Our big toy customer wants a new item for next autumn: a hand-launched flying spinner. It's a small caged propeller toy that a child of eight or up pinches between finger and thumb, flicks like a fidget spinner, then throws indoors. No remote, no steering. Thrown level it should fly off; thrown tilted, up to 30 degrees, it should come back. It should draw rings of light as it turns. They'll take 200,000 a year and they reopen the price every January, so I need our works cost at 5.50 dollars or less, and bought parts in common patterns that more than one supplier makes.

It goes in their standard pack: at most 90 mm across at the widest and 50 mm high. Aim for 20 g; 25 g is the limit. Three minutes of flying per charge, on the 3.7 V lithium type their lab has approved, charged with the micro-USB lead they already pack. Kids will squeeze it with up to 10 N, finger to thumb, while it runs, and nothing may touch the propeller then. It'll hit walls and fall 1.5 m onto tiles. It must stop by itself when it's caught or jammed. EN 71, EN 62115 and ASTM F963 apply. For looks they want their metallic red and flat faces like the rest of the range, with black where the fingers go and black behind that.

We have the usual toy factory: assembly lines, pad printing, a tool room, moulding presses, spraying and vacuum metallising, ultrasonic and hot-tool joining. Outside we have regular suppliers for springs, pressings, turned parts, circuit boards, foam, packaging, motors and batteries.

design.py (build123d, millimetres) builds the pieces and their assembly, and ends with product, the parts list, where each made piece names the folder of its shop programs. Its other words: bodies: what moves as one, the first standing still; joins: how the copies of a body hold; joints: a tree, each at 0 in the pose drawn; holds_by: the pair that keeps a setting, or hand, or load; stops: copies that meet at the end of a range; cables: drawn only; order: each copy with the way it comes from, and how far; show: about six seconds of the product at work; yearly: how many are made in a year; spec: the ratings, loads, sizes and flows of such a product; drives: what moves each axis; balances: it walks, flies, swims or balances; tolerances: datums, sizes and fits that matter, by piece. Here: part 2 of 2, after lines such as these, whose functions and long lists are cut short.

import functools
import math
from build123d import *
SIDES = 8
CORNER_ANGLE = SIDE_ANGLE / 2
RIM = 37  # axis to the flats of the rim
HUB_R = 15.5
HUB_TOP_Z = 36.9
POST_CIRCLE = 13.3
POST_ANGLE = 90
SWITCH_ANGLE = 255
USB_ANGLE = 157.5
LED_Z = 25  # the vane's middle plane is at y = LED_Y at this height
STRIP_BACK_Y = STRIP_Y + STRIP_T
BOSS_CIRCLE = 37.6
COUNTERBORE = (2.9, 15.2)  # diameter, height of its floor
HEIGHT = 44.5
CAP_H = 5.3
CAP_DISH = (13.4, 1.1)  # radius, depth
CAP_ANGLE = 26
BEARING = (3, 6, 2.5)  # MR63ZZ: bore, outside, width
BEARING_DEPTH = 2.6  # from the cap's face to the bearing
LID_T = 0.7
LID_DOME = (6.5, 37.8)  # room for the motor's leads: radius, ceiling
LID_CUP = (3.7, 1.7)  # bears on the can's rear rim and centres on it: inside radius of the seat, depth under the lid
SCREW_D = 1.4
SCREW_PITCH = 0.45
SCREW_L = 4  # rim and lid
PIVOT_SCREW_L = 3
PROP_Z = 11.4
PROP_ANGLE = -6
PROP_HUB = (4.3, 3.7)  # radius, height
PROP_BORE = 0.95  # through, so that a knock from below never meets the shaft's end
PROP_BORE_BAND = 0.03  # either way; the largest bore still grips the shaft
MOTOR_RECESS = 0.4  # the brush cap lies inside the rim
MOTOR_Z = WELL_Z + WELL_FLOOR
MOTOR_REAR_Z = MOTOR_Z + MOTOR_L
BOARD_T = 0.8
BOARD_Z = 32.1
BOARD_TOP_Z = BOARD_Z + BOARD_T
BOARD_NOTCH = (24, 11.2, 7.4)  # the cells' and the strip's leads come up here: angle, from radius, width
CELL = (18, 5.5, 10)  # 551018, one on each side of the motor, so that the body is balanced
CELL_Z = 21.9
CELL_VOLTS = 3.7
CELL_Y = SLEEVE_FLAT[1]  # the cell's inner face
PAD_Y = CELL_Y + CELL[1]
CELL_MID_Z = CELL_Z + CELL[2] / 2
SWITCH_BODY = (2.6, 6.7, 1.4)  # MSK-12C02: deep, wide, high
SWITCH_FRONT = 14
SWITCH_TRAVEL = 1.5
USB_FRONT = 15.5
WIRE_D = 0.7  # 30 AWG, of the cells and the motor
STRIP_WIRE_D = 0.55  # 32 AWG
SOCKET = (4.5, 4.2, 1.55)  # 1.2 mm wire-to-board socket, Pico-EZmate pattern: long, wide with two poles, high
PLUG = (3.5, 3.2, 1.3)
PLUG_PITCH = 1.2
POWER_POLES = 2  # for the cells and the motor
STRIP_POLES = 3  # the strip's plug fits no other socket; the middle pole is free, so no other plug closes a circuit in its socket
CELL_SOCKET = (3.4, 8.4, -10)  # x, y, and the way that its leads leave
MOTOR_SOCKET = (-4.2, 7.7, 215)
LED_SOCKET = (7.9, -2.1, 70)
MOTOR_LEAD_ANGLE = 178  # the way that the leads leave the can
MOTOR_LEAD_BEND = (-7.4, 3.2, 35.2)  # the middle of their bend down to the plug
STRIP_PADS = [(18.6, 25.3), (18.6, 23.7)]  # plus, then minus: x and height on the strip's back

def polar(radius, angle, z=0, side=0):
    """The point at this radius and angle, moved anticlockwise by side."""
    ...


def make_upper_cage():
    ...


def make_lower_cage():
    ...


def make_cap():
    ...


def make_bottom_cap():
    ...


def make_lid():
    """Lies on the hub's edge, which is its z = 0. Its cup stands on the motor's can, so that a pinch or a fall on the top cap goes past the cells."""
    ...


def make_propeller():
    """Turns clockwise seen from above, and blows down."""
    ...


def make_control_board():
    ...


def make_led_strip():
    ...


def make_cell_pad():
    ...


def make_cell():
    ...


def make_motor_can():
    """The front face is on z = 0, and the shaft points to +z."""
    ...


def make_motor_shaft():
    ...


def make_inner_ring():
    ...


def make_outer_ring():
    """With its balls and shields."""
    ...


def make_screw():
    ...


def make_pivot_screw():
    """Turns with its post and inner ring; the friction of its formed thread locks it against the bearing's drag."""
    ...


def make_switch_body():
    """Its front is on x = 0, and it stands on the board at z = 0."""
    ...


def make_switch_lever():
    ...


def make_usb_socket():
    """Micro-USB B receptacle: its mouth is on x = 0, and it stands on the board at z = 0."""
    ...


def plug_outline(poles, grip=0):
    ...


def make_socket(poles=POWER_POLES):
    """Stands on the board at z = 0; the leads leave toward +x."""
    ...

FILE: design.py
def make_plug(poles=POWER_POLES):
    with BuildPart() as plug:
        extrude(plug_outline(poles), amount=PLUG[2])
        chamfer(plug.edges().group_by(Axis.Z)[0], 0.15)
    return plug.part


def make_strip_socket():
    return make_socket(STRIP_POLES)


def make_strip_plug():
    return make_plug(STRIP_POLES)


def on_board(x, y, facing):
    return Location((x, y, BOARD_TOP_Z), facing)


SOCKETS = (CELL_SOCKET, MOTOR_SOCKET)
PLUGGED_IN = Pos(0, 0, SOCKET[2] - PLUG[2])
TOP_BEARING_Z = HEIGHT - BEARING_DEPTH - BEARING[2]
FLIP = Rot(180, 0, 0)
SWITCH_AT = Location(polar(SWITCH_FRONT, SWITCH_ANGLE, BOARD_TOP_Z), SWITCH_ANGLE)

if __name__ == "__main__":
    inner_ring, outer_ring, pivot_screw, pan_screw = make_inner_ring(), make_outer_ring(), make_pivot_screw(), make_screw()
    cell, socket, plug = make_cell(), make_socket(), make_plug()
    assembly = Compound(children=[
        Location() * make_upper_cage(),  # Upper cage-1
        Location() * make_lower_cage(),  # Lower cage-1
        Pos(0, 0, HUB_TOP_Z) * make_lid(),  # Lid-1
        Location((0, 0, HEIGHT - CAP_H), CAP_ANGLE) * make_cap(),  # Cap-1
        Pos(0, 0, CAP_H) * FLIP * make_bottom_cap(),  # Bottom cap-1
        Location((0, 0, PROP_Z), PROP_ANGLE) * make_propeller(),  # Propeller-1
        Pos(0, 0, MOTOR_Z) * FLIP * make_motor_can(),  # Motor can-1
        Pos(0, 0, MOTOR_Z) * FLIP * make_motor_shaft(),  # Motor shaft-1
        Pos(0, 0, BOARD_Z) * make_control_board(),  # Control board-1
        Pos(0, STRIP_BACK_Y, LED_Z) * Rot(90, 0, 0) * make_led_strip(),  # LED strip-1
        *[Pos(0, side * PAD_Y, CELL_MID_Z) * Rot(-side * 90, 0, 0) * make_cell_pad() for side in (1, -1)],  # Cell pad
        *[Pos(0, side * (CELL_Y + CELL[1] / 2), CELL_Z) * cell for side in (1, -1)],  # Cell
        *[on_board(*place) * socket for place in SOCKETS],  # Socket
        *[on_board(*place) * PLUGGED_IN * plug for place in SOCKETS],  # Plug
        on_board(*LED_SOCKET) * make_strip_socket(),  # Strip socket-1
        on_board(*LED_SOCKET) * PLUGGED_IN * make_strip_plug(),  # Strip plug-1
        SWITCH_AT * make_switch_body(),  # Switch body-1
        SWITCH_AT * Pos(0, -SWITCH_TRAVEL / 2, 0) * make_switch_lever(),  # Switch lever-1
        Location(polar(USB_FRONT, USB_ANGLE, BOARD_TOP_Z), USB_ANGLE) * make_usb_socket(),  # USB socket-1
        *[Pos(0, 0, z) * inner_ring for z in (TOP_BEARING_Z, BEARING_DEPTH)],  # Bearing inner ring
        *[Pos(0, 0, z) * outer_ring for z in (TOP_BEARING_Z, BEARING_DEPTH)],  # Bearing outer ring
        Pos(0, 0, HEIGHT - BEARING_DEPTH) * pivot_screw,  # Pivot screw-1
        Pos(0, 0, BEARING_DEPTH) * FLIP * pivot_screw,  # Pivot screw-2
        *[Pos(0, 0, HUB_TOP_Z + LID_T) * place * pan_screw for place in PolarLocations(POST_CIRCLE, 3, POST_ANGLE)],  # Screw
        *[Pos(0, 0, COUNTERBORE[1]) * place * FLIP * pan_screw for place in PolarLocations(BOSS_CIRCLE, SIDES // 2, CORNER_ANGLE)],  # Screw
    ])

RED = "#d81a1c gloss metallic paint"  # flame-treated, primed, vacuum-metallised and lacquered red
BLACK = "black plastic"
PINCH = 10  # newtons
MOTOR = "coreless motor 8.5 x 20, shaft 1, 3.7 V, 46000 rpm, CCW seen on the shaft end, white wire plus, black wire minus"
BALL_BEARING = "ball bearing MR63ZZ, 3 x 6 x 2.5"
SWITCH = "slide switch SPDT MSK-12C02, side lever, 1.5 mm travel, 12 V 0.3 A"
CONNECTOR = "wire-to-board {}, 1.2 mm pitch, {} poles, {} A, Pico-EZmate pattern"
LID_SCREWS = [f"Screw-{n}" for n in (1, 2, 3)]
RIM_SCREWS = [f"Screw-{n}" for n in (4, 5, 6, 7)]
CELLS, CELL_PADS = ([f"{name}-{n}" for n in (1, 2)] for name in ("Cell", "Cell pad"))
BOARD_SOCKETS = ["Socket-1", "Socket-2", "Strip socket-1"]
PLUGS = ["Plug-1", "Plug-2", "Strip plug-1"]


def forming(length):
    return [{"male": True, "d": SCREW_D, "pitch": -SCREW_PITCH, "from": [0, 0, 0], "to": [0, 0, -length]}]


def wire(diameter, colour, *points):
    return {"d": diameter, "finish": f"{colour} pvc", "through": [["body", list(at), list(way)] for at, way in points]}


def into_plug(place, pole, poles=POWER_POLES):
    """Where a lead enters its plug; pole is 1 for plus and -1 for minus, which take the outer places."""
    x, y, facing = place
    return Vector(x, y) + polar(PLUG[0] / 2, facing, BOARD_TOP_Z + SOCKET[2] - PLUG[2] / 2, -pole * (poles - 1) * PLUG_PITCH / 2), polar(-1, facing)


def through_notch(out, side, lean):
    """Where a lead passes the board, this far from the notch's floor and from its middle, leaning toward this angle."""
    angle, start, _ = BOARD_NOTCH
    return polar(start + out, angle, BOARD_TOP_Z - BOARD_T / 2, side), polar(1, lean, 1.2)


def link_lead(colour, pole):
    """From cell to cell, past the sleeve."""
    x, z = CELL[0] / 2 - 1.3, CELL_MID_Z + pole * PLUG_PITCH
    return wire(WIRE_D, colour, ((x, -CELL_Y, z), (0.4, 1, 0)), ((x + 1.2, 0, z), (0, 1, 0)), ((x, CELL_Y, z), (-0.4, 1, 0)))


def cell_lead(colour, pole):
    start = (CELL[0] / 2, CELL_Y + 1.6 - pole * 0.5, CELL_MID_Z - 1)
    return wire(WIRE_D, colour, (start, (1, 0, 0.6)), through_notch(1.4, 2.3 - pole * 0.5, 170), into_plug(CELL_SOCKET, pole))


def motor_lead(colour, pole):
    side, crest = pole * PLUG_PITCH / 2, LID_DOME[1] - WIRE_D / 2 - 0.1
    return wire(WIRE_D, colour, (polar(0, MOTOR_LEAD_ANGLE, MOTOR_REAR_Z - MOTOR_RECESS, side), polar(1, MOTOR_LEAD_ANGLE, 0.7)),
                (polar(LID_CUP[0], MOTOR_LEAD_ANGLE, crest, side), polar(1, MOTOR_LEAD_ANGLE, -0.1)),
                (Vector(MOTOR_LEAD_BEND) - (side, 0, 0), (-0.1, 1, -0.6)), into_plug(MOTOR_SOCKET, pole))


def led_lead(colour, pole):
    (x, z), y = STRIP_PADS[pole < 0], STRIP_BACK_Y + STRIP_WIRE_D / 2
    return wire(STRIP_WIRE_D, colour, ((x, y, z), (-1, 0, 0)), ((HUB_R, y, z), (-1, 0.1, 0.2)), through_notch(1, -1.4 - pole * 0.6, 225), into_plug(LED_SOCKET, pole, STRIP_POLES))


product = {
    "name": "Flying toy",
    "yearly": 200000,
    "pieces": {
        "Upper cage": {"folder": "upper_cage", "material": "PP", "finish": RED},
        "Lower cage": {"folder": "lower_cage", "material": "PP", "finish": RED},
        "Lid": {"folder": "lid", "material": "PP", "finish": BLACK},
        "Cap": {"folder": "cap", "material": "PP", "finish": BLACK},
        "Bottom cap": {"folder": "bottom_cap", "material": "PP", "finish": BLACK},
        "Propeller": {"folder": "propeller", "material": "PP, impact grade", "finish": BLACK},
        "Control board": {"folder": "control_board", "material": "FR4", "finish": "green"},
        "LED strip": {"folder": "led_strip", "material": "FR4", "finish": "#d9a018 plastic"},
        "Cell pad": {"folder": "cell_pad", "material": "foam", "finish": "black foam"},
        "Motor can": {"bought": MOTOR, "material": "steel, nickel plated", "finish": "nickel", "grams": 5.47},
        "Motor shaft": {"bought": MOTOR, "material": "stainless steel", "finish": "steel", "grams": 0.18},
        "Cell": {"bought": "high-rate lithium polymer pouch cell 551018, 3.7 V, 50 mAh, 30 C, leads; a matched pair wired in parallel", "material": "foil pouch, lithium polymer", "finish": "silver foil", "grams": 1.55},
        "Socket": {"bought": CONNECTOR.format("socket", POWER_POLES, 3), "material": "LCP", "finish": BLACK, "grams": 0.03},
        "Plug": {"bought": CONNECTOR.format("plug", POWER_POLES, 3), "material": "PBT", "finish": "white plastic", "grams": 0.03},
        "Strip socket": {"bought": CONNECTOR.format("socket", STRIP_POLES, 2), "material": "LCP", "finish": BLACK, "grams": 0.04},
        "Strip plug": {"bought": CONNECTOR.format("plug", STRIP_POLES, 2), "material": "PBT", "finish": "white plastic", "grams": 0.04},
        "Switch body": {"bought": SWITCH, "material": "steel", "finish": "nickel", "grams": 0.07},
        "Switch lever": {"bought": SWITCH, "material": "PA6", "finish": "#c9a66b plastic", "grams": 0.01},
        "USB socket": {"bought": "micro-USB B socket, surface mount, 5 V 1 A", "material": "stainless steel", "finish": "steel", "grams": 0.2},
        "Bearing inner ring": {"bought": BALL_BEARING, "material": "bearing steel 100Cr6", "finish": "steel", "grams": 0.09},
        "Bearing outer ring": {"bought": BALL_BEARING, "material": "bearing steel 100Cr6", "finish": "steel", "grams": 0.19},
        "Pivot screw": {"bought": "wafer-head thread-forming screw 1.4 x 3, cross recess", "material": "steel", "finish": "nickel", "grams": 0.06, "threads": forming(PIVOT_SCREW_L)},
        "Screw": {"bought": "low pan-head thread-forming screw 1.4 x 4, cross recess", "material": "steel", "finish": "blackened steel", "grams": 0.06, "threads": forming(SCREW_L)},
    },
    "bodies": {
        "bottom cap": ["Bottom cap-1", "Bearing outer ring-2"],
        "body": ["Upper cage-1", "Lower cage-1", "Lid-1", "Motor can-1", "Control board-1", "LED strip-1", "Switch body-1", "USB socket-1",
                 "Bearing inner ring-1", "Bearing inner ring-2", "Pivot screw-1", "Pivot screw-2", *CELL_PADS, *CELLS, *BOARD_SOCKETS, *PLUGS, *LID_SCREWS, *RIM_SCREWS],
        "top cap": ["Cap-1", "Bearing outer ring-1"],
        "rotor": ["Propeller-1", "Motor shaft-1"],
        "slider": ["Switch lever-1"],
    },
    "joins": [
        ["Motor can-1", "Upper cage-1", "press"],
        ["Propeller-1", "Motor shaft-1", "press"],
        ["Cap-1", "Bearing outer ring-1", "press"],  # each cap is also snapped over the ring by its bead
        ["Bottom cap-1", "Bearing outer ring-2", "press"],
        ["LED strip-1", "Upper cage-1", "snap"],
        ["Switch body-1", "Control board-1", "solder"],
        ["USB socket-1", "Control board-1", "solder"],
        *[[socket, "Control board-1", "solder"] for socket in BOARD_SOCKETS],
        *[[plug, socket, "press"] for plug, socket in zip(PLUGS, BOARD_SOCKETS)],
        *[[pad, cell, "glue"] for pad, cell in zip(CELL_PADS, CELLS)],  # the pad is self-adhesive
    ],
    # In flight nothing stands still; the bottom cap is taken as the fixed body, as it is between the fingers
    "joints": [
        {"name": "body spin", "type": "hinge", "on": "bottom cap", "moves": "body", "at": [0, 0, BEARING_DEPTH + BEARING[2] / 2], "axis": [0, 0, 1]},
        {"name": "top cap spin", "type": "hinge", "on": "body", "moves": "top cap", "at": [0, 0, TOP_BEARING_Z + BEARING[2] / 2], "axis": [0, 0, 1]},
        {"name": "propeller", "type": "hinge", "on": "body", "moves": "rotor", "at": [0, 0, MOTOR_Z], "axis": [0, 0, 1]},
        {"name": "switch", "type": "slide", "on": "body", "moves": "slider", "at": list(polar(SWITCH_FRONT, SWITCH_ANGLE, BOARD_TOP_Z + SWITCH_BODY[2] / 2)),
         "axis": list(polar(1, SWITCH_ANGLE + 90)), "range": [0, SWITCH_TRAVEL], "holds_by": ["Switch lever-1", "Switch body-1"]},
    ],
    "stops": [{"joint": "switch", "at": end, "between": ["Switch lever-1", "Switch body-1"]} for end in (0, SWITCH_TRAVEL)],
    # The motor gives 0.75 mN m an ampere and has 0.55 ohm; cells, plugs and MOSFETs add 0.2 ohm. These and the lift are estimates
    # The toy as drawn, 22.7 g, hovers on 1.5 mN m: 2.1 A and 2.6 V at the motor, which loses 2.5 W, and 18,000 rpm of the propeller against the body.
    # At full duty it would lift 29 g on cells at 3.7 V, and still 24 g on cells at 3.5 V with the winding 60 K warm.
    # The rating is the motor's 2.2 A; the peak is the controller's limit of 2.5 A, which lifts 26.5 g, enough for a throw tilted 30 degrees.
    "drives": [{"joint": "propeller", "by": ["Motor can-1", "Motor shaft-1"], "rated": 0.0016, "peak": 0.0018, "speed": 18000 * 6, "brake": False}],
    "balances": True,
    "tolerances": {"Propeller": {"features": [{"at": [0, 0, PROP_HUB[1] / 2], "d": PROP_BORE, "size": [-PROP_BORE_BAND, PROP_BORE_BAND]}]}},
    # Rails:
    #   B+ and GND: the two cells in parallel, 3.7 V, 1.7 A in a hover and 2.2 A at most, by their red and black leads to the socket BT1.
    #     The DW01A and its two MOSFETs trip at about 4.3 A: over the controller's limit even when they are warm, and under the 5 A of a stalled motor.
    #   VSW: B+ behind the slide switch, 30 mA, for the controller and the LED strip. With the switch off, a resistor holds the motor's MOSFET off.
    #   VUSB: 5 V, 0.2 A from the micro-USB socket J1, for the BQ21040 charger, whose own thermistor R12 at a cell lets it charge only from 0 to 45 C.
    #     The controller senses VUSB and locks the motor out.
    # Motor: MOSFET Q1 with a flyback diode, from the socket J3 by the white and black leads. It has no brake and no encoder.
    #   It is the anticlockwise type and hangs shaft down, so the propeller turns clockwise seen from above.
    #   The controller starts it softly and reads its back-EMF, by which it holds the speed as the cells run down, limits the current and stops on a jam or when a knock brakes the blades.
    # LED strip: from the outer poles of the three-pole socket J4 by two leads through the slot in the tub.
    # The spin switch SW2 starts the motor at 400 rpm, and a catch stops it; so do 30 s of flight, which warm the motor by 25 K, and 60 C at the thermistor R8 beside the can.
    # Every wire turns with the body, so none crosses a joint.
    "cables": [
        *[lead(colour, pole) for lead, plus in ((link_lead, "red"), (cell_lead, "red"), (motor_lead, "white"), (led_lead, "red")) for colour, pole in ((plus, 1), ("black", -1))],
    ],
    "order": [
        {"put": ["Upper cage-1"]},
        {"put": ["Motor can-1", "Motor shaft-1"], "from": [0, 0, 1], "travel": 30},
        {"put": ["LED strip-1"], "from": [0, 0, -1], "travel": 15},  # its plug goes through the slot in the tub first
        {"put": ["Propeller-1"], "from": [0, 0, -1], "travel": 10},  # while the motor's rear can still be backed up
        {"group": "cells", "steps": [
            {"put": CELLS},
            {"put": ["Cell pad-1"], "from": [0, 1, 0], "travel": 5},
            {"put": ["Cell pad-2"], "from": [0, -1, 0], "travel": 5},
        ]},
        {"put": ["@cells"], "from": [0, 0, 1], "travel": 20},
        {"group": "board", "steps": [
            {"put": ["Control board-1"]},
            {"put": ["Switch body-1", "Switch lever-1"], "from": [0, 0, 1], "travel": 5},
            {"put": ["USB socket-1"], "from": [0, 0, 1], "travel": 5},
            {"put": BOARD_SOCKETS, "from": [0, 0, 1], "travel": 5},
        ]},
        {"put": ["@board"], "from": [0, 0, 1], "travel": 10},
        {"put": PLUGS, "from": [0, 0, 1], "travel": 5},  # the cells' plug last, with the switch off
        {"put": ["Lid-1"], "from": [0, 0, 1], "travel": 10},
        {"put": LID_SCREWS, "from": [0, 0, 1], "travel": 10},
        {"put": ["Bearing inner ring-1", "Bearing outer ring-1"], "from": [0, 0, 1], "travel": 5},
        {"put": ["Pivot screw-1"], "from": [0, 0, 1], "travel": 8},
        {"put": ["Cap-1"], "from": [0, 0, 1], "travel": 8},  # pressed against the motor's can, while the tub can still be backed up from below
        {"group": "lower half", "steps": [
            {"put": ["Lower cage-1"]},
            {"put": ["Bearing inner ring-2", "Bearing outer ring-2"], "from": [0, 0, -1], "travel": 5},
            {"put": ["Pivot screw-2"], "from": [0, 0, -1], "travel": 10},
            {"put": ["Bottom cap-1"], "from": [0, 0, -1], "travel": 8},
        ]},
        {"put": ["@lower half"], "from": [0, 0, -1], "travel": 15},
        {"put": RIM_SCREWS, "from": [0, 0, -1], "travel": 20},
    ],
    "show": [
        {"move": {"switch": SWITCH_TRAVEL}, "seconds": 0.6},
        {"light": True, "seconds": 0.4},
        {"move": {"body spin": 180, "top cap spin": -180}, "seconds": 1},
        {"move": {"body spin": 1080, "top cap spin": -1080, "propeller": -4320}, "seconds": 4, "steady": True},
    ],
    # The loads are the fingers' pinch on the two caps.
    "spec": {"grams": 20, "size": [2 * RIM, 2 * RIM, HEIGHT], "volts": CELL_VOLTS, "watts": 6.2, "run_hours": 0.05,
             "loads": [{"on": "Cap-1", "newtons": PINCH, "way": [0, 0, -1], "at": [0, 0, HEIGHT - CAP_DISH[1]]},
                       {"on": "Bottom cap-1", "newtons": PINCH, "way": [0, 0, 1], "at": [0, 0, CAP_DISH[1]]}]},
}
